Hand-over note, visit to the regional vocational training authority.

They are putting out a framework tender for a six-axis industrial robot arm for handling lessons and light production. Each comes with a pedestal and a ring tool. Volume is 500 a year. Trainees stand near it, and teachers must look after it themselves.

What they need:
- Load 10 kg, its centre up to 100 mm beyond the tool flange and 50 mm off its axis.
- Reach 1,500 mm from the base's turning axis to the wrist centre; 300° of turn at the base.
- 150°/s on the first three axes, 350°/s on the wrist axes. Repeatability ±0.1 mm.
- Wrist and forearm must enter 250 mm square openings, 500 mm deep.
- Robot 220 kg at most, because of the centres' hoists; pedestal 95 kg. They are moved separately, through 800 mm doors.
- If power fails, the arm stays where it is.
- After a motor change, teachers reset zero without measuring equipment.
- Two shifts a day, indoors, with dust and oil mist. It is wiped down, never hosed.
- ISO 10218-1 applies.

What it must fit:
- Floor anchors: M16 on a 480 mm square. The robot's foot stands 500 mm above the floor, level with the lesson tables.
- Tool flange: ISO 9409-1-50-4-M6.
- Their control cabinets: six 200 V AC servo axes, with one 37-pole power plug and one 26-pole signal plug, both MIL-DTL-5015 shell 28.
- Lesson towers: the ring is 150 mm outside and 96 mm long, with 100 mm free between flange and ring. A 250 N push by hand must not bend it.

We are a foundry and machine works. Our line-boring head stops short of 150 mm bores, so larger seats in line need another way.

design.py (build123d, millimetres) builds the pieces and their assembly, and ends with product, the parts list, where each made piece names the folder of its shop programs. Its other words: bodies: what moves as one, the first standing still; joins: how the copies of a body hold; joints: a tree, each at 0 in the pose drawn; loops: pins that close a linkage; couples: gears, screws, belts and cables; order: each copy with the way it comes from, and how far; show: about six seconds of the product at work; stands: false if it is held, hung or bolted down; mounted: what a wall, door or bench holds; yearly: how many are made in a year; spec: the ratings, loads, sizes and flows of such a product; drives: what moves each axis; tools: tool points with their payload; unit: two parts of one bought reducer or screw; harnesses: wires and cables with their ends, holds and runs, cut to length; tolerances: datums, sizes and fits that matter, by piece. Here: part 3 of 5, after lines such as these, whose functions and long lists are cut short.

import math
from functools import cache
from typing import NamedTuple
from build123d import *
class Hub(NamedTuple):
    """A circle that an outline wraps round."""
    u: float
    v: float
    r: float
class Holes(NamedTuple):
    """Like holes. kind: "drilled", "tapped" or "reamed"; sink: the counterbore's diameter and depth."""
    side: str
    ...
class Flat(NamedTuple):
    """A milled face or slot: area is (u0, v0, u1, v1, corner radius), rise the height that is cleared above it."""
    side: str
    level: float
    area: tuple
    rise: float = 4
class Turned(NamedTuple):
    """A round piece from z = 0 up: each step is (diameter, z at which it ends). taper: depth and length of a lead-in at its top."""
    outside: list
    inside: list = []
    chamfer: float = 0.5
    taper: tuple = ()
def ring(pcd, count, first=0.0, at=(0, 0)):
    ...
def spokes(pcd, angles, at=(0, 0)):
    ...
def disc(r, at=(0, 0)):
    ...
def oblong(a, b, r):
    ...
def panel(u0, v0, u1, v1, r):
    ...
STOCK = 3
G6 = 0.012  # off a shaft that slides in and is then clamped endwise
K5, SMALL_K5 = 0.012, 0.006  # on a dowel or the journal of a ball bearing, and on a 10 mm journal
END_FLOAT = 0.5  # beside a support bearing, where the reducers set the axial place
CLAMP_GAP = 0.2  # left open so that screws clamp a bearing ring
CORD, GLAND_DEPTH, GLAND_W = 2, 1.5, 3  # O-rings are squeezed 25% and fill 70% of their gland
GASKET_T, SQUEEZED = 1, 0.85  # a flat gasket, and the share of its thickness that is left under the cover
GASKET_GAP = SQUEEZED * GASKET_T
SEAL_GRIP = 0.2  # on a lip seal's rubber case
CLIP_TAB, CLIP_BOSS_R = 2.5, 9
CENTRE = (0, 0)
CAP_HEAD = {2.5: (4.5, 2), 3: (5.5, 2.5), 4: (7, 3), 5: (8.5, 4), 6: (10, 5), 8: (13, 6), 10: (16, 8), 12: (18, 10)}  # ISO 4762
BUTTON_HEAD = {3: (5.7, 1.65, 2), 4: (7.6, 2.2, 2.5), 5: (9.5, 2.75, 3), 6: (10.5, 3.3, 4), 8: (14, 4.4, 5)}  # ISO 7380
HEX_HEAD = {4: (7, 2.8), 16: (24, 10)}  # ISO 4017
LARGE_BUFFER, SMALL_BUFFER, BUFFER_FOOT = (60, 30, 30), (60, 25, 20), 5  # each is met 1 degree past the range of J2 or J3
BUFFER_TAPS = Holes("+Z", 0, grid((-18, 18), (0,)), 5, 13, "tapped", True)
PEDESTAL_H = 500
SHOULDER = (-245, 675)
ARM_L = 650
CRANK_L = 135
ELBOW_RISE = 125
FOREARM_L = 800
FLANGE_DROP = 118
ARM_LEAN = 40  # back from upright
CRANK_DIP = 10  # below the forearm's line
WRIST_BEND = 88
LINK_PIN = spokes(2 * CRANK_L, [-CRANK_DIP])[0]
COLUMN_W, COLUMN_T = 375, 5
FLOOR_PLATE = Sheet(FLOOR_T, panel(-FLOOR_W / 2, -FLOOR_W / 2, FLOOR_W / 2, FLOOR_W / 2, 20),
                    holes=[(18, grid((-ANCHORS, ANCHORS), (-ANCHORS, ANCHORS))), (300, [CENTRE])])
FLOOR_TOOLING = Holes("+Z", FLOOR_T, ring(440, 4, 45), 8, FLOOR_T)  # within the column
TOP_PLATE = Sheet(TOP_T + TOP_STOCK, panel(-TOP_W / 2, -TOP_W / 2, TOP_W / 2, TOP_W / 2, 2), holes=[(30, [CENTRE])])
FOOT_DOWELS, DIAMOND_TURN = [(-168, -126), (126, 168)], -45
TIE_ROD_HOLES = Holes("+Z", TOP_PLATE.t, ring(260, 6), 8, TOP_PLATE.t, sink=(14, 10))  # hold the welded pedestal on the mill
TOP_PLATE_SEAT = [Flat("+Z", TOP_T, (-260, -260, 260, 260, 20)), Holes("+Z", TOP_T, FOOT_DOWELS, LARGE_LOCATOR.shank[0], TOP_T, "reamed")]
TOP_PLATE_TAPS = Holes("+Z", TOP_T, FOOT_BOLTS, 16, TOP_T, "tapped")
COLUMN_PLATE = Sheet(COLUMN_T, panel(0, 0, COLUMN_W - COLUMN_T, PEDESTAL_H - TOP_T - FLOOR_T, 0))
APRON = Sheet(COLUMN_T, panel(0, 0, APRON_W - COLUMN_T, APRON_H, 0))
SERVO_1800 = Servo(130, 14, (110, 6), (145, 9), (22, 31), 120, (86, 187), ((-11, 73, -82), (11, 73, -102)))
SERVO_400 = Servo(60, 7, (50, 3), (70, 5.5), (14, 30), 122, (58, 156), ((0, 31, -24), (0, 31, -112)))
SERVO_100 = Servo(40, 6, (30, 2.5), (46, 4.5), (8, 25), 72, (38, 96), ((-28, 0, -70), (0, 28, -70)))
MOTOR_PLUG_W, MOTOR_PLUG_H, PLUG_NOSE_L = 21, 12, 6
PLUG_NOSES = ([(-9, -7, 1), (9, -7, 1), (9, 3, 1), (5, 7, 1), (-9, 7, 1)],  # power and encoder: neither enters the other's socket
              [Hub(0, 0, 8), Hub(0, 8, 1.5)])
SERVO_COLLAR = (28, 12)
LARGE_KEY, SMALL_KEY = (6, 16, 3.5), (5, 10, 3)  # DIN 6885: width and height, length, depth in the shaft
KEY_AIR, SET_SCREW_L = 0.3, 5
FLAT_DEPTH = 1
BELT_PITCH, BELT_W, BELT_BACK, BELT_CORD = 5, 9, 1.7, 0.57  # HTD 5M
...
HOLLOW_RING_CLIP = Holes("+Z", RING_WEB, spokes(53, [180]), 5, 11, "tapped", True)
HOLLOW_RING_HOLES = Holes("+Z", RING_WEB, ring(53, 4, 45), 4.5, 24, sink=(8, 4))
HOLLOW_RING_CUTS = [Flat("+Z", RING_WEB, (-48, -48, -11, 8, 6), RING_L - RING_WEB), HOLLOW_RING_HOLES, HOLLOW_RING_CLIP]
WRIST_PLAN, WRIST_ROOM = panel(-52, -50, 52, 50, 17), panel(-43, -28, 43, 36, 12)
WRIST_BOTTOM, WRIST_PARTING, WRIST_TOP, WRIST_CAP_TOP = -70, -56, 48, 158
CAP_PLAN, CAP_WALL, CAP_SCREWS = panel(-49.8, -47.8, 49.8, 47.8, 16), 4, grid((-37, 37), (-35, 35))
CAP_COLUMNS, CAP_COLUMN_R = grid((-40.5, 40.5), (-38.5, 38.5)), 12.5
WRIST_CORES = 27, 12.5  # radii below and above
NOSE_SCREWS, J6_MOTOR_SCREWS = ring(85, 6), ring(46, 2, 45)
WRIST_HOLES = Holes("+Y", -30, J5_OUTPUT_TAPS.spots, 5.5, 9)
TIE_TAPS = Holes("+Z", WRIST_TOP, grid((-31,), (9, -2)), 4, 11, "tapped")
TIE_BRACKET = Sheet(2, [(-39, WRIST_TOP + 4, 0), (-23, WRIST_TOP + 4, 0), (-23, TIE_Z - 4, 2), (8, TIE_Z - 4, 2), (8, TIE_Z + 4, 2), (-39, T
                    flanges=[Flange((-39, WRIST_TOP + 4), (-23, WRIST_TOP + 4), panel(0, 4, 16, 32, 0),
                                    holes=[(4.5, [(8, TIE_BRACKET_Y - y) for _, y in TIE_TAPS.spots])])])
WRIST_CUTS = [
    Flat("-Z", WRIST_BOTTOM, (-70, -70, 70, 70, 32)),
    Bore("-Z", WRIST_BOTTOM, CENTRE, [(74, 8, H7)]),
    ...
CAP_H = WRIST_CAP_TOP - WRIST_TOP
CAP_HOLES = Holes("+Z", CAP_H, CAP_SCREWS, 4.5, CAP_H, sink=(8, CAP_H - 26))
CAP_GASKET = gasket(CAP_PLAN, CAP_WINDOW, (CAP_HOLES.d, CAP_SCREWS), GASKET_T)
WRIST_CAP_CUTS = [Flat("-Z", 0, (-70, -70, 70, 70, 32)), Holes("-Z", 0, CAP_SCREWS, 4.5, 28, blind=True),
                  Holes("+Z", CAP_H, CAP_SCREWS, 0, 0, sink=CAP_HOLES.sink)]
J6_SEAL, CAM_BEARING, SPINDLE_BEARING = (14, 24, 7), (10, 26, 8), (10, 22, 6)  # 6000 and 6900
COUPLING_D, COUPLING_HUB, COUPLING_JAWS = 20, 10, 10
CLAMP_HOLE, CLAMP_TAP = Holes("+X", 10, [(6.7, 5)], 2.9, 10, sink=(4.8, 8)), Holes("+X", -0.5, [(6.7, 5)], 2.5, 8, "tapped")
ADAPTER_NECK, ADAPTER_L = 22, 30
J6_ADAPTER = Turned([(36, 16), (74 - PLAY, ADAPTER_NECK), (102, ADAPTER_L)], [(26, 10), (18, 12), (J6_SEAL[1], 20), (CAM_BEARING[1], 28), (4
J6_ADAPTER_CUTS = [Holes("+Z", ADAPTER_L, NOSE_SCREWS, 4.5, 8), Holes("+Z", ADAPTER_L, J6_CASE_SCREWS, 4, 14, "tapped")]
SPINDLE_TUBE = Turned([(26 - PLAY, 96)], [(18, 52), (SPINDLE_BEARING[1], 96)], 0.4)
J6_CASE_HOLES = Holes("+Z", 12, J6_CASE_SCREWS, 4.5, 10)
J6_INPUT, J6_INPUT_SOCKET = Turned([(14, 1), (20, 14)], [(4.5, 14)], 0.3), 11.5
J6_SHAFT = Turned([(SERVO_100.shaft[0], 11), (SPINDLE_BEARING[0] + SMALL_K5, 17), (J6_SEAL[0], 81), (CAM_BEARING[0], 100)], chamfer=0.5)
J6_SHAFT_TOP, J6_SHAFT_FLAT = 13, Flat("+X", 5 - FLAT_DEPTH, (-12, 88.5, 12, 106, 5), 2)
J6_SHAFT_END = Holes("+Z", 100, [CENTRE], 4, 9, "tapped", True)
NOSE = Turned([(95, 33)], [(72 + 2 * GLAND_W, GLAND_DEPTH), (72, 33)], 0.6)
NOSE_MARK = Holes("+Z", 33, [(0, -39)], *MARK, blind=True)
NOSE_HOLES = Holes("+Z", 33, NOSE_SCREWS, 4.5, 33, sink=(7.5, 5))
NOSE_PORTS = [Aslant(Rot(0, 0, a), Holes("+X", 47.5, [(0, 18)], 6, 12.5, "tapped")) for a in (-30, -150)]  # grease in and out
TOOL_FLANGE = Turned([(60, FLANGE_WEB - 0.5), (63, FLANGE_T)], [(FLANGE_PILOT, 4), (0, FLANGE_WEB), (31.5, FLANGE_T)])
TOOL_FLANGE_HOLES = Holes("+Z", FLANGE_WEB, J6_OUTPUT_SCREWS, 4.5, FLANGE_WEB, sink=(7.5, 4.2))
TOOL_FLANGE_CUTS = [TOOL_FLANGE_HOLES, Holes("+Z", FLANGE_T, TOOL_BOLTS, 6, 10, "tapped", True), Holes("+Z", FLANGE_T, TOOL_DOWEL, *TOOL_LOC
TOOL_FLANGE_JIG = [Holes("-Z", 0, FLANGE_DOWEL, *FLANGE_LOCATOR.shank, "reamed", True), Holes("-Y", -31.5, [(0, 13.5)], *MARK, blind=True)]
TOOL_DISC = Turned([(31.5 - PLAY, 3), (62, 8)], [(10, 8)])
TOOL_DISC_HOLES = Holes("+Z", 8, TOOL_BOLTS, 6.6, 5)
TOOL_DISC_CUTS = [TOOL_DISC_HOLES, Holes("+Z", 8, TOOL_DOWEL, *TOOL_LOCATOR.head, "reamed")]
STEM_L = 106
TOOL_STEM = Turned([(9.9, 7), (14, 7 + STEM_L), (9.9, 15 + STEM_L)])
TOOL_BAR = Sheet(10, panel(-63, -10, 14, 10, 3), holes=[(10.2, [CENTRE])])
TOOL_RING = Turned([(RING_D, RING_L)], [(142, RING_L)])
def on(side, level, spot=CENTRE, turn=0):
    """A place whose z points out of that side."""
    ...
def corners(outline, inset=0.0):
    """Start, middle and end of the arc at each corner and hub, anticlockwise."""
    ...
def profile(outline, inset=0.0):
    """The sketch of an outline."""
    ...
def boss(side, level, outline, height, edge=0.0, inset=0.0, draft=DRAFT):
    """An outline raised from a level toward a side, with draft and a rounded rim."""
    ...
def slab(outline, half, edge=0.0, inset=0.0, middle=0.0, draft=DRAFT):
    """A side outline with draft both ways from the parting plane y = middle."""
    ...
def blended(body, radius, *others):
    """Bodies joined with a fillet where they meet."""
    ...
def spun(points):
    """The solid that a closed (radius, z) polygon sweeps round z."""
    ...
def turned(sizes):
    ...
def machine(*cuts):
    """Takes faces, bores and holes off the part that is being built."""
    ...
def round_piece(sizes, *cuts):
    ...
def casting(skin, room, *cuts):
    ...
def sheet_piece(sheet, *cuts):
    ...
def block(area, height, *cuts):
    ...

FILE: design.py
@cache
def elbow_housing_skin():
    with BuildPart() as skin:
        add(boss("+X", HOUSING_FACE - 10, disc(BARREL_R, J4_AXIS), 90, draft=0))
        add(slab(panel(HOUSING_FACE - STOCK - 1.5, 0, -50, 250, 5), 80), mode=Mode.INTERSECT)
        add(blended(slab(HOUSING, HOUSING_HALF, 10), 8, slab(TONGUE, TONGUE_HALF, 4)))
        add(slab(disc(30), TONGUE_FACE + STOCK))
        add(boss("-Y", 0, disc(LUG_R + 1, LINK_PIN), STOCK - LUG_FACE))
        add(boss("-Y", 0, BELT_CASE, BELT_CASE_END, 9))
        add(boss("+Y", 45, HOUSING_COVER.outline, HOUSING_HALF + 2 + STOCK - 45, inset=-1))
        add(boss("-Y", -45, BLANKING_PLATE.outline, HOUSING_HATCH_FACE + STOCK - 45, inset=-1))
        add(slab(INDEX_LUG, 10, 3))
    return skin.part


def tongue_way():
    with BuildPart() as passage:
        with BuildSketch(Plane.XZ):
            add(profile(TONGUE_WAY))
            Circle(PIVOT_BOSS_R, mode=Mode.SUBTRACT)
        extrude(amount=TONGUE_ROOM, both=True)
        fillet(passage.edges().filter_by(Plane.XZ), 3)
    return passage.part


@cache
def elbow_housing_room():
    with BuildPart() as room:
        add(slab(HOUSING, HOUSING_HALF - HOUSING_WALL, 4, HOUSING_WALL))
        add(slab(WAY_HOOD, TONGUE_ROOM + HOUSING_WALL, 5, draft=0), mode=Mode.SUBTRACT)
        add(tongue_way())
        add(boss("+X", WAY_END - 1, disc(WAY_HOLE_D / 2, WAY_HOLE), HOUSING_WALL + 2, draft=0))
        add(boss("+X", HOUSING_FACE - 40, disc(59 - STOCK, J4_AXIS), 70, draft=0))
        add(boss("+X", HOUSING_FACE + 19, disc(BARREL_R - 7, J4_AXIS), 43, 4, draft=0))
        add(boss("-Y", 0, BELT_ROOM, BELT_CASE_END - 10, 4))
        add(boss("+X", CAP_SEAT - 10, disc(25, J4_CAP_AT), 25, draft=0))
        add(boss("+X", SLIDE_SEAT - 15, disc(26, J4_MOTOR), 25, draft=0))
        add(boss("-Y", 60, disc(23, LINK_PIN), 60 - LINK_FACE - PIN_NUT_SEAT - STOCK, 3))
        add(boss("-Y", 20, disc(10.5, LINK_PIN), 95))
        add(boss("+Y", 30, HOUSING_HATCH, 60))
        for rib in GUARD_RIBS:
            add(boss("+Y", -HOUSING_HALF, rib, 2 * HOUSING_HALF, draft=0), mode=Mode.SUBTRACT)
        for holes in (HOUSING_CLIPS, HOUSING_EARTHS):
            for spot in holes.spots:
                add(boss("+Y", -52, disc(8, spot), 52 + holes.level, 2), mode=Mode.SUBTRACT)
    return room.part


def make_elbow_housing():
    return casting(elbow_housing_skin(), elbow_housing_room(), HOUSING_TOOLING, *HOUSING_CUTS, BLANKING_PAD, *HOUSING_JIG)


@cache
def forearm_skin():
    with BuildPart() as neck:
        for x, wide, high in NECK:
            with BuildSketch(Plane.YZ.offset(x)):
                Ellipse(wide + 0.01, high)
        loft()
    with BuildPart() as skin:
        add(slab(panel(RIB_START, -RIB_HALF, ROOT_FACE, RIB_HALF, 3), 75))
        add(slab(panel(RIB_START, -80, ROOT_FACE, 80, 3), RIB_HALF))
        add(slab(panel(ROOT_FACE - ROOT_T - STOCK, -80, ROOT_FACE + STOCK + 1.5, 80, 3), 75))
        add(on("+X", 0) * spun(RIB_CONE), mode=Mode.INTERSECT)
        add(blended(neck.part, 30, slab(oblong(CENTRE, (FORK_L, 0), FORK_R + 2), FORK_OUT + STOCK)))
        for side, k in BOTH_SIDES:
            add(boss(side, -k * (FORK_OUT + STOCK), TRAY, FORK_OUT + STOCK - FORK_WEB - 2, 2), mode=Mode.SUBTRACT)
        add(boss("+Y", FORK_WEB, disc(51), WRIST_BEARING_Y + 10 - FORK_WEB))
    return skin.part


@cache
def forearm_room():
    with BuildPart() as room:
        for x, wide, high in NECK_ROOM:
            with BuildSketch(Plane.YZ.offset(x)):
                Ellipse(wide, high)
        loft(ruled=True)
        add(slab(MOTOR_ROOM, FORK_IN + 2, 5))
        add(boss("+X", FORK_L, disc(NECK_BORE_R), ROOT_FACE - 16 - FORK_L, 10, draft=0))
        add(boss("+X", ROOT_FACE - 20, disc(25 - STOCK), 60, draft=0))
        add(boss("-Y", -40, MOTOR_WINDOW, 45))
        add(boss("+Y", 40, LEAD_WINDOW, 45))
        add(boss("+Y", -60, disc(CLIP_BOSS_R, FOREARM_CLIPS[0].spots[0]), 60 + FOREARM_CLIPS[0].level, 2), mode=Mode.SUBTRACT)
        add(slab(FORK_GAP, FORK_IN, 5))
    return room.part


def make_forearm():
    return casting(forearm_skin(), forearm_room(), *FOREARM_CUTS, FOREARM_CLIPS[0])


@cache
def side_cover_skin():
    def oval(r):
        return oblong(CENTRE, (FORK_L, 0), r)

    with BuildPart() as skin:
        add(boss("+Z", -STOCK, oval(FORK_R + 0.2), COVER_RIM + STOCK))
        extrude(skin.faces().sort_by(Axis.Z)[-1], COVER_H - COVER_RIM, taper=math.degrees(math.atan2(FORK_R - COVER_CROWN_R, COVER_H - COVER_RIM)))
        fillet(skin.faces().sort_by(Axis.Z)[-1].edges(), 15)
        fillet(skin.edges().filter_by_position(Axis.Z, COVER_RIM - 0.01, COVER_RIM + 0.01), 4)
    return skin.part


def side_cover_room():
    return boss("+Z", -STOCK, oblong(CENTRE, (FORK_L, 0), TRAY_R), COVER_H - COVER_WALL + STOCK, 5, draft=20)


def make_side_cover():
    return casting(side_cover_skin(), side_cover_room(), *SIDE_COVER_CUTS)


@cache
def wrist_body_skin():
    with BuildPart() as skin:
        add(boss("+Z", WRIST_PARTING, WRIST_PLAN, WRIST_TOP + STOCK - WRIST_PARTING))
        add(boss("-Z", WRIST_PARTING, WRIST_PLAN, WRIST_PARTING - WRIST_BOTTOM + STOCK, inset=-1.5))
        add(boss("+Z", WRIST_PARTING, WRIST_PLAN, 3, 1.2, inset=-1.5))
    return skin.part


@cache
def wrist_body_room():
    with BuildPart() as room:
        add(boss("+Z", WRIST_PARTING + 2, WRIST_ROOM, WRIST_TOP - 12 - WRIST_PARTING, 4))
        add(boss("-Z", WRIST_PARTING + 3, disc(WRIST_CORES[0]), 45))
        add(boss("+Z", WRIST_TOP - 12, disc(WRIST_CORES[1]), 35))
    return room.part


def make_wrist_body():
    return casting(wrist_body_skin(), wrist_body_room(), *WRIST_CUTS)


def wrist_cap_skin():
    return boss("+Z", -STOCK, CAP_PLAN, CAP_H + STOCK, 12)


@cache
def wrist_cap_room():
    with BuildPart() as room:
        add(boss("+Z", -STOCK, CAP_PLAN, CAP_H + STOCK - CAP_WALL, 8, CAP_WALL))
        for spot in CAP_COLUMNS:
            add(boss("-Z", CAP_H, disc(CAP_COLUMN_R, spot), CAP_H + STOCK), mode=Mode.SUBTRACT)
    return room.part

def make_wrist_cap():
    return casting(wrist_cap_skin(), wrist_cap_room(), *WRIST_CAP_CUTS)


# ---------------------------------------------------------------- sheet and plate

def make_floor_plate():
    return sheet_piece(FLOOR_PLATE, FLOOR_TOOLING)


def make_column_plate():
    return sheet_piece(COLUMN_PLATE)


def make_top_plate():
    return sheet_piece(TOP_PLATE, TIE_ROD_HOLES, *TOP_PLATE_SEAT, TOP_PLATE_TAPS)


def make_apron():
    return sheet_piece(APRON)


def make_base_floor():
    return sheet_piece(BASE_FLOOR)


def make_glide_liner():
    return sheet_piece(GLIDE_LINER)


def make_blanking_plate():
    return sheet_piece(BLANKING_PLATE)


def make_blanking_gasket():
    return sheet_piece(BLANKING_GASKET)


def make_plate_gasket():
    return sheet_piece(PLATE_GASKET)


def make_housing_gasket():
    return sheet_piece(HOUSING_GASKET)


def make_side_gasket():
    return sheet_piece(SIDE_GASKET)


def make_cap_gasket():
    return sheet_piece(CAP_GASKET)


def make_connector_plate():
    return sheet_piece(CONNECTOR_PLATE)


def make_switch_frame():
    return sheet_piece(SWITCH_FRAME)


def make_switch_hood():
    return sheet_piece(SWITCH_HOOD)


def make_hood_panel():
    return sheet_piece(HOOD_PANEL)


def make_rating_plate():
    return sheet_piece(RATING_PLATE)


def make_cable_bracket():
    return sheet_piece(CABLE_BRACKET)


def make_turret_cover():
    return sheet_piece(TURRET_COVER)


def make_pointer():
    return sheet_piece(POINTER)


def make_arm_cover():
    return sheet_piece(ARM_COVER)


def make_housing_cover():
    return sheet_piece(HOUSING_COVER)


def make_belt_guard():
    return sheet_piece(BELT_GUARD)


def make_motor_slide():
    return sheet_piece(MOTOR_SLIDE, SLIDE_BORE)


def make_stop_bar():
    return sheet_piece(STOP_BAR, STOP_HOLES)


def make_slot_seal():
    return sheet_piece(SLOT_SEAL)


def make_tie_bracket():
    return sheet_piece(TIE_BRACKET)


def make_tool_bar():
    return sheet_piece(TOOL_BAR)


def make_encoder_board():
    return block((-BOARD_L / 2, -BOARD_W / 2, BOARD_L / 2, BOARD_W / 2), BOARD_T, BOARD_HOLES, CELL_HOLES)


# ---------------------------------------------------------------- milled from bar

def make_index_block():
    return block(INDEX_BLOCK, INDEX_T, INDEX_HOLES, INDEX_NOTCH)


def make_tension_block():
    return block(TENSION_BLOCK, TENSION_H, TENSION_HOLES, TENSION_TAP)


# ---------------------------------------------------------------- turned

def make_centre_tube():
    return round_piece(CENTRE_TUBE, CENTRE_TUBE_HOLES)


def make_tube_cap():
    return round_piece(TUBE_CAP, TUBE_CAP_HOLES, TUBE_CAP_FLAT)


def make_loom_tube():
    with BuildPart() as tube:
        add(rod(LOOM_TUBE_D, 0, LOOM_TUBE_L, LOOM_BORE))
        machine(*LOOM_TUBE_HOLES)
    return tube.part


def make_loom_drum():
    return round_piece(LOOM_DRUM, LOOM_DRUM_GATE, LOOM_DRUM_CLIP, *LOOM_DRUM_TAPS)


def spur_gear(sizes, teeth, *cuts):
    """Involute teeth, 20 degrees, with a tooth on +x."""
    pitch_r, pressure = GEAR_MODULE * teeth / 2, math.radians(20)
    base_r, root_r, tip_r = pitch_r * math.cos(pressure), pitch_r - 1.25 * GEAR_MODULE, pitch_r + 1.1 * GEAR_MODULE

    def on_flank(r):
        roll = math.acos(min(base_r / r, 1))
        a = (math.pi * GEAR_MODULE / 2 + BACKLASH) / (2 * pitch_r) - math.tan(pressure) + pressure + math.tan(roll) - roll
        return r * math.cos(a), r * math.sin(a)

    low = max(base_r, root_r)
    side = [on_flank(low + (tip_r - low) * k / 2) for k in range(3)]
    with BuildSketch() as gap:
        with BuildLine():
            ThreePointArc(*side)
            Polyline((root_r, 0), on_flank(root_r), *side[:low > root_r])
            Line(side[2], (tip_r + 1, 0))
            mirror(about=Plane.XZ)
        make_face()
    with BuildPart() as gear:
        add(turned(sizes))
        with BuildSketch():
            with PolarLocations(0, teeth, 180 / teeth):
                add(gap.sketch)
        extrude(amount=sizes.outside[-1][1], dir=(0, 0, 1), mode=Mode.SUBTRACT)
        machine(*cuts)
    return gear.part


def make_j1_wheel():
    return spur_gear(J1_WHEEL, WHEEL_TEETH, J1_WHEEL_HOLES, J1_WHEEL_PULLERS)


def key_top(key, d):
    return d / 2 - key[2] + key[0]


def key_place(key, d, middle):
    return on("+X", d / 2 - key[2], (0, middle))


def keyed(hub, key, d, length):
    with BuildPart() as piece:
        add(hub)
        Box(key_top(key, d) + KEY_AIR, key[0], length, align=(Align.MIN, Align.CENTER, Align.MIN), mode=Mode.SUBTRACT)
    return piece.part


def make_j1_pinion():
    return keyed(spur_gear(J1_PINION, PINION_TEETH), LARGE_KEY, *J1_PINION.inside[0])


def make_stop_dog():
    return round_piece(DOG)


def make_pinion_washer():
    return round_piece(PINION_WASHER)


def make_motor_plate():
    return round_piece(MOTOR_PLATE, PLATE_HOLES, NIPPLE_HOLE, MOTOR_TAPS)


def make_elbow_cap():
    return round_piece(ELBOW_CAP, *ELBOW_CAP_CUTS)


def with_hex_socket(pin):
    with BuildPart() as piece:
        add(pin)
        with BuildSketch():
            RegularPolygon(HEX_SOCKET[0] / 2, 6, major_radius=False)
        extrude(amount=HEX_SOCKET[1], mode=Mode.SUBTRACT)
    return piece.part


def make_elbow_shaft():
    return with_hex_socket(round_piece(ELBOW_SHAFT, ELBOW_PULLER))


def make_elbow_spacer():
    return round_piece(ELBOW_SPACER)


def make_link_pin():
    return with_hex_socket(round_piece(PIN, *PIN_GREASE_WAY))


def make_journal_washer():
    return round_piece(JOURNAL_WASHER)


def make_pin_spacer():
    return round_piece(PIN_SPACER)


def make_pulley_cap():
    return round_piece(PULLEY_CAP, PULLEY_CAP_HOLES)


def make_j4_carrier():
    return round_piece(J4_CARRIER, *J4_CARRIER_CUTS)


def make_centring_ring():
    return round_piece(CENTRING_RING)


def make_roll_hub():
    return round_piece(ROLL_HUB, *ROLL_HUB_CUTS)


def make_output_ring():
    return round_piece(OUTPUT_RING, *OUTPUT_RING_CUTS, OUTPUT_RING_MARK)


def make_j4_retainer():
    return round_piece(J4_RETAINER, J4_RETAINER_HOLES, J4_RETAINER_MARK)


def make_guard_tube():
    return round_piece(GUARD_TUBE)


def make_spindle_tube():
    return round_piece(SPINDLE_TUBE)


def hub_taps(sizes):
    """One set screw bears on the key, the other on the shaft."""
    (hub, length), bore = sizes.outside[0], sizes.inside[0][0]
    return [Holes(side, hub / 2, [(0, length / 2)], 4, (hub - bore) / 2 + 1, "tapped") for side in ("+X", "+Y")]


def toothed_step(sizes):
    return next(step for step in sizes.outside if step[0] in (SMALL_D, LARGE_D))


def belt_groove(d):
    """A round bottom, flared flanks and rounded tips, on +x of a pulley of outside diameter d."""
    half = GROOVE_MOUTH / 2
    land, edge = math.sqrt((d / 2) ** 2 - (half + 0.5) ** 2), half + 0.65
    side = [(d / 2 + 1, edge, 0), (land, edge, 0), (land, half, GROOVE_TIP_R)]
    return [*side, Hub(d / 2 - GROOVE_DEPTH + GROOVE_R, 0, GROOVE_R), *((u, -v, r) for u, v, r in side[::-1])]


def pulley(sizes, teeth, *cuts):
    d, top = toothed_step(sizes)
    groove = profile(belt_groove(d))
    with BuildPart() as piece:
        add(keyed(turned(sizes), SMALL_KEY, *sizes.inside[0]))
        with BuildSketch(Plane.XY.offset(top)):
            with PolarLocations(0, teeth):
                add(groove)
        extrude(amount=-TEETH_W, mode=Mode.SUBTRACT)
        machine(*cuts)
    return piece.part


def make_motor_pulley():
    return pulley(MOTOR_PULLEY, SMALL_TEETH, *hub_taps(MOTOR_PULLEY))


def make_j4_pulley():
    return pulley(J4_PULLEY, LARGE_TEETH, *hub_taps(J4_PULLEY))


def make_j5_pulley():
    return pulley(J5_PULLEY, LARGE_TEETH)


def make_hollow_ring():
    return round_piece(HOLLOW_RING, *HOLLOW_RING_CUTS)


def make_j6_adapter():
    return round_piece(J6_ADAPTER, *J6_ADAPTER_CUTS)


def make_j6_shaft():
    return round_piece(J6_SHAFT, J6_SHAFT_FLAT, J6_SHAFT_END)


def make_nose():
    return round_piece(NOSE, NOSE_HOLES, NOSE_MARK, *NOSE_PORTS)


def make_tool_flange():
    return round_piece(TOOL_FLANGE, *TOOL_FLANGE_CUTS, *TOOL_FLANGE_JIG)


def make_tool_disc():
    return round_piece(TOOL_DISC, *TOOL_DISC_CUTS)


def make_tool_stem():
    return round_piece(TOOL_STEM)


def make_tool_ring():
    return round_piece(TOOL_RING)


# ---------------------------------------------------------------- bought units

def rod(d, start, end, bore=0):
    return spun([(bore / 2, start), (d / 2, start), (d / 2, end), (bore / 2, end)])


def with_flat(shaft, d, start, end):
    with BuildPart() as piece:
        add(shaft)
        machine(Flat("+X", d / 2 - FLAT_DEPTH, (-d, start, d, end, 0)))
    return piece.part


def servo_holes(servo):
    return Holes("-Z", -servo.flange, ring(servo.bolts[0], 4, 45), servo.bolts[1], servo.flange)


def with_keyseat(shaft, key, place):
    with BuildPart() as piece:
        add(shaft)
        add(place * make_key(key), mode=Mode.SUBTRACT)
    return piece.part


def plug_seat(servo, n):
    x, y, z = servo.sockets[n]
    return on("+Y", y, (x, z))


def plug_nose(n):
    return boss("-Z", 0, PLUG_NOSES[n], PLUG_NOSE_L, draft=0)


def make_motor_plug(n):
    """For power (n = 0) or the encoder (n = 1)."""
    half = MOTOR_PLUG_W / 2
    with BuildPart() as plug:
        add(boss("+Z", 0, panel(-half, -half, half, half, 5), MOTOR_PLUG_H, 3))
        add(plug_nose(n))
    return plug.part


def make_servo_stator(servo):
    """Flange, wound frame, brake and encoder housings and sockets."""
    half, (cap_d, length), large = servo.square / 2, servo.cap, servo is SERVO_1800
    with BuildPart() as stator:
        add(boss("-Z", 0, panel(-half, -half, half, half, half / 7), servo.flange, draft=0))
        add(rod(servo.spigot[0], 0, servo.spigot[1]))
        if large:
            with BuildSketch(Plane.XY.offset(-servo.flange)):
                Rectangle(2 * half - 4, 2 * half - 4)
                with GridLocations(2 * half, 2 * half, 2, 2):
                    RectangleRounded(44, 44, 8, mode=Mode.SUBTRACT)
            extrude(amount=servo.flange - servo.body)
            with BuildSketch(Plane.XY.offset(-servo.flange - 4)):  # cooling fins
                with PolarLocations(half, 3, 180, 270):
                    with GridLocations(0, 11, 1, 7):
                        Rectangle(14, 6)
            extrude(amount=-82, mode=Mode.SUBTRACT)
            add(boss("-Z", -servo.body, disc(cap_d / 2 + 2), 22, 2, draft=0))
            add(boss("+Y", half - 4, panel(-23, -114, 23, -72, 3), servo.sockets[0][1] - half + 4, draft=0))
        else:
            add(rod(cap_d + 1.5 * (cap_d > 40), -servo.body, -servo.flange))
            for x, y, z in servo.sockets:
                if servo is SERVO_100:
                    add(boss("-Z", z, oblong(CENTRE, (x, y), 7), 16, draft=0))
                else:
                    add(boss("+Y", 20, panel(-11, z - 11, 11, z + 11, 2), y - 20, draft=0))
        add(boss("-Z", -servo.body, disc(cap_d / 2), length - servo.body, cap_d / 16, draft=0))
        add(rod(0.5 * servo.square + 1, 9 - servo.body, -servo.flange + 1), mode=Mode.SUBTRACT)
        add(rod((SERVO_COLLAR[0] if large else servo.shaft[0]) + 0.1, 9 - length, servo.spigot[1]), mode=Mode.SUBTRACT)
        if servo in (SERVO_1800, SERVO_400):
            add([plug_seat(servo, n) * plug_nose(n) for n in (0, 1)], mode=Mode.SUBTRACT)
        machine(servo_holes(servo))
    return stator.part


def shaft_tap(servo):
    return Holes("+Z", servo.shaft[1], [CENTRE], 8, 19, "tapped", True)


def make_servo_rotor(servo):
    d, length = servo.shaft
    with BuildPart() as rotor:
        add(rod(0.5 * servo.square, 10 - servo.body, -servo.flange))
        if servo is SERVO_1800:
            add(rod(SERVO_COLLAR[0], 10 - servo.cap[1], SERVO_COLLAR[1]))
            add(rod(d, 0, length))
            add(KEY_PLACE * make_key(LARGE_KEY), mode=Mode.SUBTRACT)
            machine(shaft_tap(servo))
        else:
            add(rod(d, 10 - servo.cap[1], length))
            if servo is not SERVO_100:
                add(MOTOR_KEY * make_key(SMALL_KEY), mode=Mode.SUBTRACT)
    return rotor.part


def make_key(sizes):
    width, length, _ = sizes
    with BuildPart() as key:
        with BuildSketch():
            SlotOverall(length, width, rotation=90)
        extrude(amount=width)
    return key.part


def make_input_gear():
    return keyed(turned(INPUT_GEAR), LARGE_KEY, *INPUT_GEAR.inside[0])


def coupling_jaws(count):
    with BuildSketch() as jaws:
        with PolarLocations(0, count):
            Polygon(CENTRE, *spokes(2 * COUPLING_D, (-22.5, 22.5)), align=None)
        Circle(COUPLING_D / 4, mode=Mode.SUBTRACT)
    return jaws.sketch


def make_coupling_hub():
    top = COUPLING_HUB + COUPLING_JAWS - 1
    with BuildPart() as hub:
        extrude(coupling_jaws(2), top, dir=(0, 0, 1))
        add(rod(COUPLING_D + 2, 0, COUPLING_HUB))
        add(rod(COUPLING_D, 0, top, SERVO_100.shaft[0]), mode=Mode.INTERSECT)
        Box(1, COUPLING_D, top, align=(Align.CENTER, Align.MIN, Align.MIN), mode=Mode.SUBTRACT)
        machine(CLAMP_HOLE, CLAMP_TAP)
    return hub.part


def make_spider():
    with BuildPart() as spider:
        add(rod(COUPLING_D, 0, COUPLING_JAWS))
        extrude(coupling_jaws(4), COUPLING_JAWS, dir=(0, 0, 1), mode=Mode.SUBTRACT)
    return spider.part


def make_j6_input():
    with BuildPart() as cam:
        add(turned(J6_INPUT))
        add(with_flat(rod(CAM_BEARING[0], 0, J6_INPUT_SOCKET), CAM_BEARING[0], 0, J6_INPUT_SOCKET), mode=Mode.SUBTRACT)
    return cam.part


def make_bearing_ring(sizes, outer):
    """The rolling parts go with the outer ring."""
    bore, d, width = sizes
    race = [(bore + share * (d - bore) + 0.06 * outer, end * width) for share, end in ((0.34, 0.2), (0.22, 0.8), (0.34, 1))]
    return round_piece(Turned([(d, width)], race, 0.3) if outer else Turned(race, [(bore, width)], 0.3))


def make_narrow_outer_ring(sizes):
    _, d, width = sizes
    with BuildPart() as outer:
        add(make_bearing_ring(sizes, True))
        add(rod(d + 1, RING_SETBACK, width - RING_SETBACK), mode=Mode.INTERSECT)
    return outer.part


def make_washer(bore, d, t):
    return rod(d, 0, t, bore)


def make_slotted_nut(bore, d, height):
    with BuildPart() as nut:
        add(turned(Turned([(d, height)], [(bore, height)])))
        with PolarLocations(d / 2, 4):
            Box(4, 5, 2 * height, mode=Mode.SUBTRACT)
    return nut.part


def make_lock_washer():
    """Pressed flat; its teeth bite through the paint."""
    bore, d, t = LOCK_WASHER
    with BuildPart() as washer:
        with BuildSketch():
            Circle(d / 2)
            Circle(bore / 2, mode=Mode.SUBTRACT)
            with PolarLocations(d / 2, 8):
                Rectangle(2.4, 1.4, mode=Mode.SUBTRACT)
        extrude(amount=-t)
    return washer.part


def make_lip_seal(sizes):
    r, big_r, width = sizes[0] / 2, (sizes[1] + SEAL_GRIP) / 2, sizes[2]
    with BuildPart() as seal:
        add(spun([(r + 1, 0), (big_r, 0), (big_r, width), (big_r - 1.5, width), (big_r - 1.5, 1.5), (r + 2.5, 1.5),
                  (r + 2, width - 1), (r + 0.5, width - 1), (r - 0.2, width - 2)]))
    return seal.part


def make_o_ring(bore):
    with BuildPart() as o_ring:
        Torus((bore + CORD) / 2, CORD / 2)
    return o_ring.part


def make_belt(span):
    """Large pulley at the origin, small one on +x; the teeth in mesh are left out"""
    lay = [Hub(0, 0, LARGE_D / 2), Hub(span, 0, SMALL_D / 2)]
    large, small = corners(lay)
    with BuildPart() as belt:
        with BuildSketch():
            add(profile(lay, -BELT_BACK))
            add(profile(lay), mode=Mode.SUBTRACT)
            for a, b in ((large[2], small[0]), (small[2], large[0])):
                with Locations(*[a + (b - a).normalized() * s for s in range(15, int((b - a).length) - 14, BELT_PITCH)]):
                    Circle(TOOTH_W / 2)
        extrude(amount=BELT_W / 2, both=True)
    return belt.part


def make_screw(d, length, kind="ISO4762"):
    tip = min(0.12 * d, 0.6)
    shank = [(0, -length), (d / 2 - tip, -length), (d / 2, tip - length), (d / 2, 0)]
    with BuildPart() as screw:
        if kind == "ISO4017":
            add(spun(shank + [(0, 0)]))
            add(hexagon(*HEX_HEAD[d]))
            return screw.part
        if kind == "ISO7380":
            head, top, key = BUTTON_HEAD[d]
            add(spun(shank + [(head / 2, 0), (head / 2, 0.15 * top), (0.45 * head, 0.4 * top), (0.35 * head, 0.75 * top), (0.22 * head, top), (0, top)]))
        elif kind == "ISO4026":
            top, key = 0, d / 2
            add(spun(shank + [(0, 0)]))
        else:
            (head, key), top = CAP_HEAD[d], d
            add(spun(shank + [(head / 2, 0), (head / 2, 0.9 * d), (head / 2 - 0.09 * d, d), (0, d)]))
        with BuildSketch(Plane.XY.offset(top)):
            RegularPolygon(key / 2, 6, major_radius=False)
        extrude(amount=-0.55 * (top or d), mode=Mode.SUBTRACT)
    return screw.part


def hexagon(across, height):
    r, edge = across / 2, 0.05 * across
    with BuildPart() as nut:
        with BuildSketch():
            RegularPolygon(r, 6, major_radius=False)
        extrude(amount=height)
        add(spun([(0, 0), (0.97 * r, 0), (1.2 * r, edge), (1.2 * r, height - edge), (0.97 * r, height), (0, height)]), mode=Mode.INTERSECT)
    return nut.part


def make_nut(d, across, height, collar=0):
    with BuildPart() as nut:
        add(hexagon(across, height))
        if collar:
            add(rod(across - 0.5, height, height + collar))
        Hole(d / 2)
    return nut.part


def make_drive_pin(d, length):
    """Its grooves stand 0.1 over the hole."""
    return spun([(0, -length), (d / 2 + 0.05, -length), (d / 2 + 0.05, 0), (0.9 * d, 0), (0.75 * d, 0.35 * d), (0.4 * d, 0.6 * d), (0, 0.65 * d)])


def make_pillar():
    with BuildPart() as pillar:
        add(hexagon(5.5, PILLAR_H))
        add(rod(3, -3, 0))
        add(rod(3, 3, PILLAR_H), mode=Mode.SUBTRACT)
    return pillar.part


def make_grease_nipple():
    with BuildPart() as nipple:
        add(hexagon(7, 3))
        add(spun([(0, -5.5), (3, -5.5), (3, 1), (2.2, 3), (2.2, 5.5), (3.25, 7), (2, 10), (0, 10)]))
        Hole(0.8)
    return nipple.part


def make_eye_bolt():
    d, length, collar, rise, eye, thick = EYE_BOLT
    with BuildPart() as bolt:
        add(spun([(0, -length), (d / 2, -length), (d / 2, 0), (collar / 2, 0), (collar / 2, 0.6 * rise), (thick / 3, rise), (0, rise)]))
        with Locations(Plane.XZ.shift_origin((0, 0, eye / 2 + 2))):
            Torus((eye - thick) / 2, thick / 2)
    return bolt.part

def make_buffer(length, width, height):
    with BuildPart() as buffer:
        add(boss("+Z", 0, panel(-length / 2, -width / 2, length / 2, width / 2, 3), height, 2, draft=0))
        machine(Holes("+Z", height, BUFFER_TAPS.spots, 5.5, height, sink=(11, height - BUFFER_FOOT)))
    return buffer.part


def make_locating_pin(sizes, diamond=False):
    """Its head stands on z = 0; a diamond's lands look along x."""
    (d, height), (shank, length), r = sizes.head, sizes.shank, sizes.head[0] / 2
    with BuildPart() as pin:
        add(turned(Turned([(d - G6, height)], taper=sizes.taper)))
        if diamond:
            lands = [(k * u, k * v, 0) for k in (1, -1) for u, v in ((r, -sizes.land / 2), (r, sizes.land / 2), (0, 0.75 * r))]
            extrude(profile(lands), height, mode=Mode.INTERSECT)
        add(over(0) * turned(Turned([(shank + K5, length)])))
    return pin.part


def make_bung(hole, length, squeeze, bore=0):
    """A flanged plug that is pushed into a hole; with a bore it closes round a cable."""
    with BuildPart() as bung:
        add(rod(hole + 2 * squeeze, -length, 0, bore))
        add(rod(hole + 4, 0, 1.5, bore))
    return bung.part


def make_grommet(hole, wall, bore=0):
    """Its membrane closes round a cable of that bore."""
    with BuildPart() as grommet:
        add(rod(hole, -wall, 0, hole - 5))
        add(rod(hole + 5, 0, 2, bore))
        add(rod(hole + 2, -wall - 1.5, -wall, hole - 5))
    return grommet.part


def clip_eye(d):
    return Vector(d / 2 + 9, 0, d / 2 + 2)


def make_clip(d):
    """A rubber-lined P-clip; the cable runs along y."""
    eye = clip_eye(d)
    with BuildPart() as clip:
        with BuildSketch(Plane.XZ):
            with Locations((-6, 0)):
                Rectangle(eye.X + 6, CLIP_TAB, align=Align.MIN)
            with Locations((eye.X, eye.Z)):
                Circle(d / 2 + 1.8)
                Circle(d / 2, mode=Mode.SUBTRACT)
        extrude(amount=6, both=True)
        add(rod(5.3, 0, 3), mode=Mode.SUBTRACT)
    return clip.part


def make_socket():
    half, t = SOCKET_FLANGE[0] / 2, SOCKET_FLANGE[1]
    with BuildPart() as socket:
        add(Pos(0, 0, -SOCKET_BACK) * turned(SOCKET_SHELL))
        extrude(profile(panel(-half, -half, half, half, 5)), t)
        machine(SOCKET_HOLES)
    return socket.part


def make_limit_switch():
    with BuildPart() as switch:
        extrude(profile(panel(-27, -16, 27, 16, 3)), SWITCH_HOLES.level)
        add(boss("+Z", 0, panel(-15, -15, 15, 15, 3), 92, 2, draft=0))
        add(boss("-X", 0, disc(6, (0, SWITCH_RISE)), 30, 2, draft=0))
        add(boss("-X", 0, disc(3, (0, SWITCH_RISE)), SWITCH_REACH, draft=0))
        with Locations((-SWITCH_REACH, 0, SWITCH_RISE)):
            Cylinder(5, 7)
        machine(SWITCH_HOLES)
    return switch.part


# ---------------------------------------------------------------- where the links stand
FOOT = Pos(0, 0, PEDESTAL_H)
AT_SHOULDER = FOOT * Pos(SHOULDER[0], 0, SHOULDER[1])
AT_ARM = AT_SHOULDER * Rot(0, ARM_LEAN - 90, 0)
AT_CRANK = AT_SHOULDER * Rot(0, CRANK_DIP, 0)
AT_LINK = Pos((AT_CRANK * Pos(CRANK_L, 0, 0)).position) * Rot(0, ARM_LEAN - 90, 0)
AT_ELBOW = Pos((AT_ARM * Pos(ARM_L, 0, 0)).position)
AT_FOREARM = AT_ELBOW * Pos(-FOREARM_L, 0, ELBOW_RISE)
AT_WRIST = AT_FOREARM * Rot(0, 90 - WRIST_BEND, 0)
KEY_PLACE = key_place(LARGE_KEY, SERVO_1800.shaft[0], SERVO_COLLAR[1] + 1.5 + LARGE_KEY[1] / 2)
MOTOR_KEY = key_place(SMALL_KEY, SERVO_400.shaft[0], PULLEY_START + PULLEY_KEY)
J4_PULLEY_START, J5_PULLEY_START = 35, J5_INPUT.outside[0][1]
J4_INPUT_KEY = key_place(SMALL_KEY, J4_PULLEY.inside[0][0], J4_PULLEY_START + PULLEY_KEY)
J5_INPUT_KEY = key_place(SMALL_KEY, J5_PULLEY.inside[0][0], J5_PULLEY_START + PULLEY_KEY)


def up(z):
    return Pos(0, 0, z)


def over(z):
    """Turned over, with its origin at z."""
    return Pos(0, 0, z) * Rot(180, 0, 0)


def pinwheel(width, z):
    return [Rot(0, 0, a) * on("-Y", COLUMN_T - width / 2, (-width / 2, z)) for a in range(0, 360, 90)]


AT_PLATE = FOOT * on("+X", BOX_END + SQUEEZED * PLATE_GASKET.t)
AT_EARTHS = [at * up(LOCK_WASHER[2]) for at in (
    *(FOOT * on("+Z", BOX_WALL, spot) for spot in EARTH_HOLE.spots),
    AT_ARM * on("+Y", ARM_CLIPS.level, ARM_CLIPS.spots[2]), AT_PLATE * Pos(*PLATE_EARTH) * over(0), AT_ARM * on("+Y", ARM_BOND.level, ARM_BOND.spots[0]),
    *(AT_ELBOW * on("+Y", HOUSING_EARTHS.level, spot) for spot in HOUSING_EARTHS.spots), AT_FOREARM * on("+Y", FORK_WEB, FOREARM_CLIPS[1].spots[1]))]
AT_DIAMONDS = [FOOT * on("+Z", 0, FOOT_DOWELS[1], DIAMOND_TURN), FOOT * on("+Z", CASE_TOP, TURRET_DOWELS[1])]
AT_GLIDE_LINER = FOOT * over(LEDGE_UNDER)
AT_BASE_FLOOR = AT_GLIDE_LINER * up(GLIDE_LINER.t)
AT_TUBE_CAP, AT_LOOM_DRUM = FOOT * up(CASE_TOP), FOOT * up(LOOM_DRUM_Z)
AT_LOOM_TUBE = AT_LOOM_DRUM * up(LOOM_DRUM_WEB)
AT_SOCKETS = [AT_PLATE * Pos(*spot, -SOCKET_FLANGE[1]) for spot in SOCKET_AT]
AT_BOARD = AT_PLATE * Pos(0, BOARD_Z) * over(-PILLAR_H)
AT_STOP = FOOT * on("+X", STOP_WALL)
AT_FRAME = FOOT * up(BOX_PAD)
AT_HOOD = AT_FRAME * over(HOOD_H)
AT_HOOD_PANEL = AT_FRAME * Rot(0, 0, 180) * on("+X", -HOOD_BACK)
AT_SWITCHES = [AT_FRAME * Pos(*spot, SWITCH_FRAME.t) for spot in SWITCH_AT]
AT_INDEX = FOOT * on("-Y", INDEX_FACE)
AT_TUBE = FOOT * up(DECK_UNDER + DECK_SINK - CENTRE_TUBE_HOLES.depth)
AT_J1_CASE = FOOT * up(J1_CASE_Z)
AT_WHEEL = FOOT * up(J1_INPUT_Z + J1_INPUT_TAPS.level)
AT_J1_MOTOR = FOOT * on("-Z", CASE_TOP, J1_MOTOR)
AT_J1_ROTOR = AT_J1_MOTOR * Rot(0, 0, 180 / PINION_TEETH)
AT_BRACKET = FOOT * on("-Y", BRACKET_Y + CABLE_BRACKET.t)
AT_HATCHES = [FOOT * Rot(0, 0, a) * on("-Y", -HATCH_FACE) for a in (0, 180)]
AT_RATING_PLATES = [at * up(TURRET_COVER.t) for at in AT_HATCHES]
AT_CHEEKS = [AT_SHOULDER * Rot(0, 0, a) * on("-Y", 0) for a in (180, 0)]  # far for J2, near for J3
AT_MOTOR_PLATES = [at * up(PLATE_SEAT) * Rot(0, 0, a) for at, a in zip(AT_CHEEKS, (180, 0))]
AT_BIG_MOTORS = [AT_J1_MOTOR] + [at * over(PLATE_SEAT + PLATE_T) for at in AT_CHEEKS]
AT_BIG_ROTORS = [AT_J1_ROTOR] + AT_BIG_MOTORS[1:]
AT_OUTPUTS = [AT_ARM * on("+Y", OUTPUT_FACE), AT_CRANK * on("-Y", -OUTPUT_FACE)]
AT_ARM_COVER = AT_ARM * on("-Y", ARM_HALF + 2 + ARM_COVER.t)
AT_CRANK_BEARING = AT_ARM * on("+Y", CRANK_BEARING_FACE)
AT_HOUSING_COVER = AT_ELBOW * on("-Y", HOUSING_HATCH_FACE + GASKET_GAP + HOUSING_COVER.t)
AT_BLANKING_PLATE = AT_ELBOW * on("-Y", -HOUSING_HATCH_FACE - GASKET_GAP)
AT_WAY_GROMMET, AT_LEAD_GROMMET = AT_ELBOW * on("-X", WAY_END, WAY_HOLE), AT_ELBOW * on("-Y", -HOUSING_HALF, J4_LEAD_HOLE)
AT_WRIST_BEARING = AT_FOREARM * on("+Y", WRIST_BEARING_Y + END_FLOAT)
AT_EARS = [AT_ARM * on(side, 0, (ARM_L, 0)) for side, _ in BOTH_SIDES]
AT_ELBOW_CAPS = [at * up(ELBOW_BEARING_Y + ELBOW_BEARING[2] + ELBOW_SHIM[2]) for at in AT_EARS]
AT_BUFFERS = [FOOT * seat.at for seat in TURRET_BUFFERS] + [AT_ARM * seat.at for seat in ARM_BUFFERS]
AT_JOURNAL = AT_CRANK * on("+Y", JOURNAL_ROOT, CRANK_PIN)
AT_JOURNAL_WASHER = AT_JOURNAL * up(JOURNAL_BEARING[2])
AT_PIN = AT_ELBOW * on("+Y", LINK_FACE, LINK_PIN)
AT_ELBOW_NUT = AT_EARS[1] * up(ELBOW_BEARING_Y + ELBOW_BEARING[2])
AT_J4 = AT_ELBOW * on("-X", HOUSING_FACE, J4_AXIS)
AT_J4_CARRIER, AT_J4_CASE, AT_J4_RETAINER = (AT_J4 * up(z - CARRIER_PILOT) for z in (0, -J4_CASE.outside[1][1], CARRIER_L + CLAMP_GAP))
AT_ROLL_BEARING = AT_J4 * up(ROLL_BEARING_Z)
AT_OUTPUT_RING = AT_J4 * up(ROLL_HUB_L - OUTPUT_RING.outside[0][1])
AT_PULLEY_CAP = AT_ELBOW * on("-X", CAP_SEAT + 3, J4_CAP_AT)
AT_J4_MOTOR = AT_ELBOW * on("-X", SLIDE_SEAT + SLIDE_T, J4_MOTOR)
AT_J5_MOTOR = AT_FOREARM * on("-Y", -FORK_WEB, J5_MOTOR, 90)
AT_SLIDES = [AT_J4_MOTOR, AT_J5_MOTOR * Rot(0, 0, -90)]
AT_MOTOR_PULLEYS = [at * up(PULLEY_START) for at in (AT_J4_MOTOR, AT_J5_MOTOR)]
AT_J4_BELT = AT_J4_MOTOR * Pos(J4_SPAN, 0, BELT_LINE) * Rot(0, 0, 180)
AT_J4_PULLEY = AT_J4_BELT * over(J4_PULLEY.outside[-1][1] - TEETH_W / 2)
AT_J4_INPUT = AT_J4_PULLEY * up(-J4_PULLEY_START)
AT_J5 = AT_WRIST * on("-Y", J5_PILOT[1] - J5_SEAT)
AT_J5_CASE = AT_FOREARM * on("-Y", 12 - FORK_WEB)
AT_J5_BELT = AT_FOREARM * on("-Y", -FORK_WEB - BELT_LINE)
AT_J5_PULLEY = AT_J5_BELT * up(TEETH_W / 2 - J5_PULLEY.outside[1][1])
AT_J5_INPUT, AT_PULLEY_WASHER = AT_J5_PULLEY * up(-J5_PULLEY_START), AT_J5_PULLEY * up(J5_PULLEY.inside[0][1])
AT_TENSIONER = AT_FOREARM * on("-Y", -FORK_WEB, (TENSION_X, 0))
AT_SIDE_COVERS = [AT_FOREARM * on(side, k * (FORK_OUT + GASKET_GAP)) for side, k in BOTH_SIDES]
AT_HOLLOW_RING = AT_WRIST * on("+Y", RING_SEAT - 5)
AT_WRIST_CAP = AT_WRIST * up(WRIST_TOP + GASKET_GAP)
AT_J6_MOTOR = AT_WRIST * on("-Z", WRIST_TOP, turn=180)
AT_J6_SHAFT = AT_J6_MOTOR * up(WRIST_TOP - J6_SHAFT_TOP)
AT_COUPLING_HUBS = [AT_J6_SHAFT * up(-COUPLING_HUB - COUPLING_JAWS), AT_J6_SHAFT * over(COUPLING_HUB) * Rot(0, 0, 90)]
AT_SPINDLE_BEARING = AT_J6_SHAFT * up(J6_SHAFT.outside[0][1])
AT_CAM_BEARING = AT_J6_SHAFT * up(J6_SHAFT.outside[2][1])
AT_J6 = AT_WRIST * on("-Z", 0)
AT_J6_ADAPTER, AT_J6_CASE, AT_NOSE = (AT_J6 * up(z - WRIST_BOTTOM) for z in (-ADAPTER_NECK, 6, 8))
AT_FLANGE = AT_J6 * up(FLANGE_DROP - TOOL_FLANGE.outside[-1][1])
AT_TOOL = AT_J6 * up(FLANGE_DROP - 3)
AT_TOOL_BAR = AT_TOOL * up(8 + STEM_L)

AT_CLIPS = {  # bore and place, from the base out
    "base": (26, FOOT * on("+Z", BASE_CLIP.level, BASE_CLIP.spots[0], -90)),
    "drum": (26, AT_LOOM_DRUM * on("-Z", LOOM_DRUM_WEB, LOOM_DRUM_CLIP.spots[0], 90)),
    "turret": (18, FOOT * on("-Y", BRACKET_Y, BRACKET_CLIPS[0])),
    "near cheek": (9, FOOT * on("+Y", -CHEEK_CLIP_FACE, CHEEK_CLIP, -60)),
    "far cheek": (9, FOOT * on("-Y", CHEEK_CLIP_FACE, CHEEK_CLIP, 60)),
    "hose foot": (31, FOOT * on("-Y", BRACKET_Y, BRACKET_CLIPS[1], 38)),
    "hose head": (31, AT_ARM * on("+Y", ARM_CLIPS.level, ARM_CLIPS.spots[0], -108)),
    "arm": (12, AT_ARM * on("+Y", ARM_CLIPS.level, ARM_CLIPS.spots[1], 90)),
    "elbow": (12, AT_ELBOW * on("+Y", HOUSING_CLIPS.level, HOUSING_CLIPS.spots[0], 90)),
    "roll": (9, AT_ELBOW * on("+Y", HOUSING_CLIPS.level, HOUSING_CLIPS.spots[1], 90)),
    "forearm": (9, AT_FOREARM * on("+Y", FOREARM_CLIPS[0].level, FOREARM_CLIPS[0].spots[0], -70)),
    "fork": (7, AT_FOREARM * on("+Y", FOREARM_CLIPS[1].level, FOREARM_CLIPS[1].spots[0], -90)),
    "ring": (7, AT_HOLLOW_RING * on("+Z", RING_WEB, HOLLOW_RING_CLIP.spots[0], 180)),
}


def clips(bore):
    return [at for d, at in AT_CLIPS.values() if d == bore]


def seats(holes, *places):
    """Where the heads of the screws in these holes bear."""
    return [at * on(holes.side, holes.level, spot) * up(-holes.sink[1]) for at in places for spot in holes.spots]


def through(sheet, *places):
    return [at * Pos(*spot, sheet.t) for at in places for spot in sheet.holes[0][1]]


def in_hub(sizes, *places):
    d, middle = sizes.inside[0][0], sizes.outside[0][1] / 2
    return [at * on(side, tip + SET_SCREW_L, (0, middle)) for at in places for side, tip in (("+X", key_top(SMALL_KEY, d)), ("+Y", d / 2))]


CAP, BUTTON, SET, HEX = "ISO4762", "ISO7380", "ISO4026", "ISO4017"
# Screws in the drives are class 12.9. They go in with thread locker, which also seals the plugs and the taps that open into grease.
SCREWS = {  # thread, length, standard, places
    "Foot bolt": (16, 40, HEX, seats(FOOT_HOLES, FOOT * up(3))),
    "Carrier screw": (12, 30, CAP, seats(CARRIER_HOLES, FOOT)),
    "Tube screw": (4, 12, CAP, seats(CENTRE_TUBE_HOLES, AT_TUBE)),
    "Deck plug": (8, 10, SET, seats(BASE_TOOLING, FOOT)),
    "Drain plug": (14, 12, SET, [at * up(-0.5) for at in seats(GREASE_OUTLET, FOOT)]),  # taken out while greasing
    "Floor screw": (4, 10, BUTTON, through(BASE_FLOOR, AT_BASE_FLOOR)),
    "Tube cap screw": (4, 14, CAP, seats(TUBE_CAP_HOLES, AT_TUBE_CAP)),
    "Drum set screw": (4, 10, SET, [at for holes in LOOM_DRUM_TAPS for at in seats(holes, AT_LOOM_DRUM)]),
    "Vent plug": (6, 6, SET, [at * up(-2) for at in seats(EAR_VENTS, AT_ARM)]),
    "Grease plug": (6, 6, SET, [at * up(-0.5) for port in NOSE_PORTS for at in seats(port.holes, AT_NOSE * port.at)]),
    "Stop screw": (10, 35, CAP, seats(STOP_HOLES, AT_STOP)),
    "Frame screw": (5, 12, CAP, through(SWITCH_FRAME, AT_FRAME)),
    "Switch screw": (4, 16, CAP, seats(SWITCH_HOLES, *AT_SWITCHES)),
    "Hood screw": (3, 5, BUTTON, [AT_FRAME * on(side, k * HOOD_HALF, HOOD_SCREW) for side, k in BOTH_SIDES]
                   + [AT_FRAME * Pos(*spot, HOOD_H) for spot in HOOD_TOP_SCREWS]),
    "Index screw": (4, 20, CAP, seats(INDEX_HOLES, AT_INDEX)),
    "Earth screw": (5, 8, CAP, [at * up(EARTH_TAG) for at in AT_EARTHS]),
    "Plate screw": (5, 12, CAP, through(CONNECTOR_PLATE, AT_PLATE)),
    "Socket screw": (3, 6, CAP, seats(SOCKET_HOLES, *AT_SOCKETS)),
    "Board screw": (3, 6, CAP, seats(BOARD_HOLES, AT_BOARD)),
    "Clip screw": (5, 12, CAP, [at * up(CLIP_TAB) for _, at in AT_CLIPS.values()]),
    "Wheel screw": (5, 20, CAP, seats(J1_WHEEL_HOLES, AT_WHEEL)),
    "J1 case screw": (10, 40, CAP, seats(J1_CASE_HOLES, AT_J1_CASE)),
    "Turret screw": (10, 30, CAP, seats(TURRET_HOLES, FOOT)),
    "Motor screw": (8, 25, CAP, seats(servo_holes(SERVO_1800), *AT_BIG_MOTORS)),
    "Pinion screw": (8, 16, BUTTON, [AT_J1_ROTOR * up(34.5)]),
    "Input gear screw": (8, 30, CAP, [at * up(48) for at in AT_BIG_ROTORS[1:]]),
    "Buffer screw": (5, 16, BUTTON, [at * Pos(*spot, BUFFER_FOOT) for at in AT_BUFFERS for spot in BUFFER_TAPS.spots]),
    "Bracket screw": (6, 12, CAP, seats(BRACKET_HOLES, FOOT * up(CABLE_BRACKET.t))),
    "Hatch screw": (4, 8, BUTTON, through(TURRET_COVER, *AT_HATCHES)),
    "Pointer screw": (3, 8, BUTTON, through(POINTER, AT_HATCHES[0])),
    "Output screw": (12, 60, CAP, seats(OUTPUT_HOLES, *AT_OUTPUTS)),
    "Reducer screw": (8, 50, CAP, seats(PLATE_HOLES, *AT_MOTOR_PLATES)),
    "Vent screw": (6, 8, BUTTON, seats(ARM_VENT, AT_ARM) + seats(CRANK_VENT, AT_CRANK) + seats(CASE_VENT, FOOT)),  # taken out while greasing
    "Journal screw": (10, 20, CAP, [AT_JOURNAL_WASHER * up(JOURNAL_WASHER.outside[0][1])]),
    "Elbow cap screw": (4, 16, CAP, seats(ELBOW_CAP_HOLES, *AT_ELBOW_CAPS)),
    "Arm cover screw": (4, 10, BUTTON, [AT_ARM_COVER * Pos(*spot) * over(0) for spot in ARM_HATCH_SCREWS]),
    "Housing cover screw": (4, 10, BUTTON, [AT_HOUSING_COVER * Pos(*spot) * over(0) for spot in HOUSING_HATCH_SCREWS]),
    "Blanking screw": (4, 10, BUTTON, through(BLANKING_PLATE, AT_BLANKING_PLATE)),
    "Guard screw": (4, 8, BUTTON, seats(GUARD_TAPS, AT_ELBOW * Pos(0, BELT_GUARD.t, 0))),
    "Pulley cap screw": (3, 8, BUTTON, seats(PULLEY_CAP_HOLES, AT_PULLEY_CAP)),
    "J4 carrier screw": (5, 30, CAP, seats(J4_RETAINER_HOLES, AT_J4_RETAINER)),
    "J4 case screw": (4, 20, CAP, seats(J4_CASE_HOLES, AT_J4_CASE)),
    "Roll hub screw": (5, 25, CAP, seats(ROLL_HUB_HOLES, AT_J4)),
    "Output ring screw": (6, 20, CAP, seats(OUTPUT_RING_HOLES, AT_OUTPUT_RING)),
    "Root screw": (6, 25, CAP, [AT_FOREARM * on("-X", ROOT_FACE - ROOT_T, spot) for spot in ROOT_SCREWS]),
    "Small motor screw": (5, 12, CAP, seats(servo_holes(SERVO_400), AT_J4_MOTOR, AT_J5_MOTOR)),
    "Slide screw": (5, 14, CAP, [at * Pos(*spot) for at in (AT_SLIDES[0] * over(0), AT_SLIDES[1] * up(SLIDE_T)) for spot in SLIDE_SLOTS]),
    "Tension block screw": (5, 16, CAP, seats(TENSION_HOLES, AT_TENSIONER)),
    "Tension screw": (4, 40, HEX, [AT_TENSIONER * on("-X", J5_SPAN - SLIDE_HALF - TENSION_X - 40, TENSION_TAP.spots[0])]),
    "Pulley set screw": (4, SET_SCREW_L, SET, in_hub(MOTOR_PULLEY, *AT_MOTOR_PULLEYS) + in_hub(J4_PULLEY, AT_J4_PULLEY)),
    "Pulley end screw": (6, 12, BUTTON, [AT_PULLEY_WASHER * up(PULLEY_WASHER[2])]),
    "Tie bracket screw": (4, 10, CAP, seats(TIE_TAPS, AT_WRIST * up(TIE_BRACKET.t))),
    "Coupling screw": (2.5, 8, CAP, seats(CLAMP_HOLE, *AT_COUPLING_HUBS)),
    "Shaft end screw": (4, 10, CAP, seats(J6_SHAFT_END, AT_J6_SHAFT * up(3))),
    "J5 case screw": (5, 16, CAP, seats(J5_CASE_HOLES, AT_J5_CASE)),
    "J5 output screw": (5, 16, CAP, seats(WRIST_HOLES, AT_WRIST)),
    "Hollow ring screw": (4, 30, CAP, seats(HOLLOW_RING_HOLES, AT_HOLLOW_RING)),
    "Cover screw": (4, 12, CAP, seats(COVER_HOLES, *AT_SIDE_COVERS)),
    "Wrist cap screw": (4, 35, CAP, seats(CAP_HOLES, AT_WRIST_CAP)),
    "J6 motor screw": (4, 16, CAP, [AT_WRIST * on("+Z", WRIST_TOP + SERVO_100.flange, spot) for spot in J6_MOTOR_SCREWS]),
    "J6 case screw": (4, 20, CAP, seats(J6_CASE_HOLES, AT_J6_CASE)),

    "Nose screw": (4, 45, CAP, seats(NOSE_HOLES, AT_NOSE)),
    "Flange screw": (4, 14, CAP, seats(TOOL_FLANGE_HOLES, AT_FLANGE)),
    "Tool screw": (6, 12, CAP, seats(TOOL_DISC_HOLES, AT_TOOL)),
}
PAINTED_SCREWS = ("Reducer screw", "Vent screw", "Elbow cap screw", "Hatch screw", "Pulley cap screw", "Slide screw", "Index screw", "Root screw",
                  "Blanking screw", "Vent plug", "Drain plug")
AT_NIPPLES = [*seats(NIPPLE_HOLE, *AT_MOTOR_PLATES), *seats(ELBOW_CAP_CUTS[1], *AT_ELBOW_CAPS), *seats(CASE_NIPPLE, FOOT),
              *seats(LINK_NIPPLE, AT_LINK), *seats(PIN_GREASE_WAY[0], AT_PIN)]


def each(piece, places, then=Location()):
    return [at * then * piece for at in places]


def screwed(name):
    d, length, kind, places = SCREWS[name]
    return each(make_screw(d, length, kind), places)


if __name__ == "__main__":
    assembly = Compound(children=[
        Location() * make_floor_plate(),  # Floor plate-1
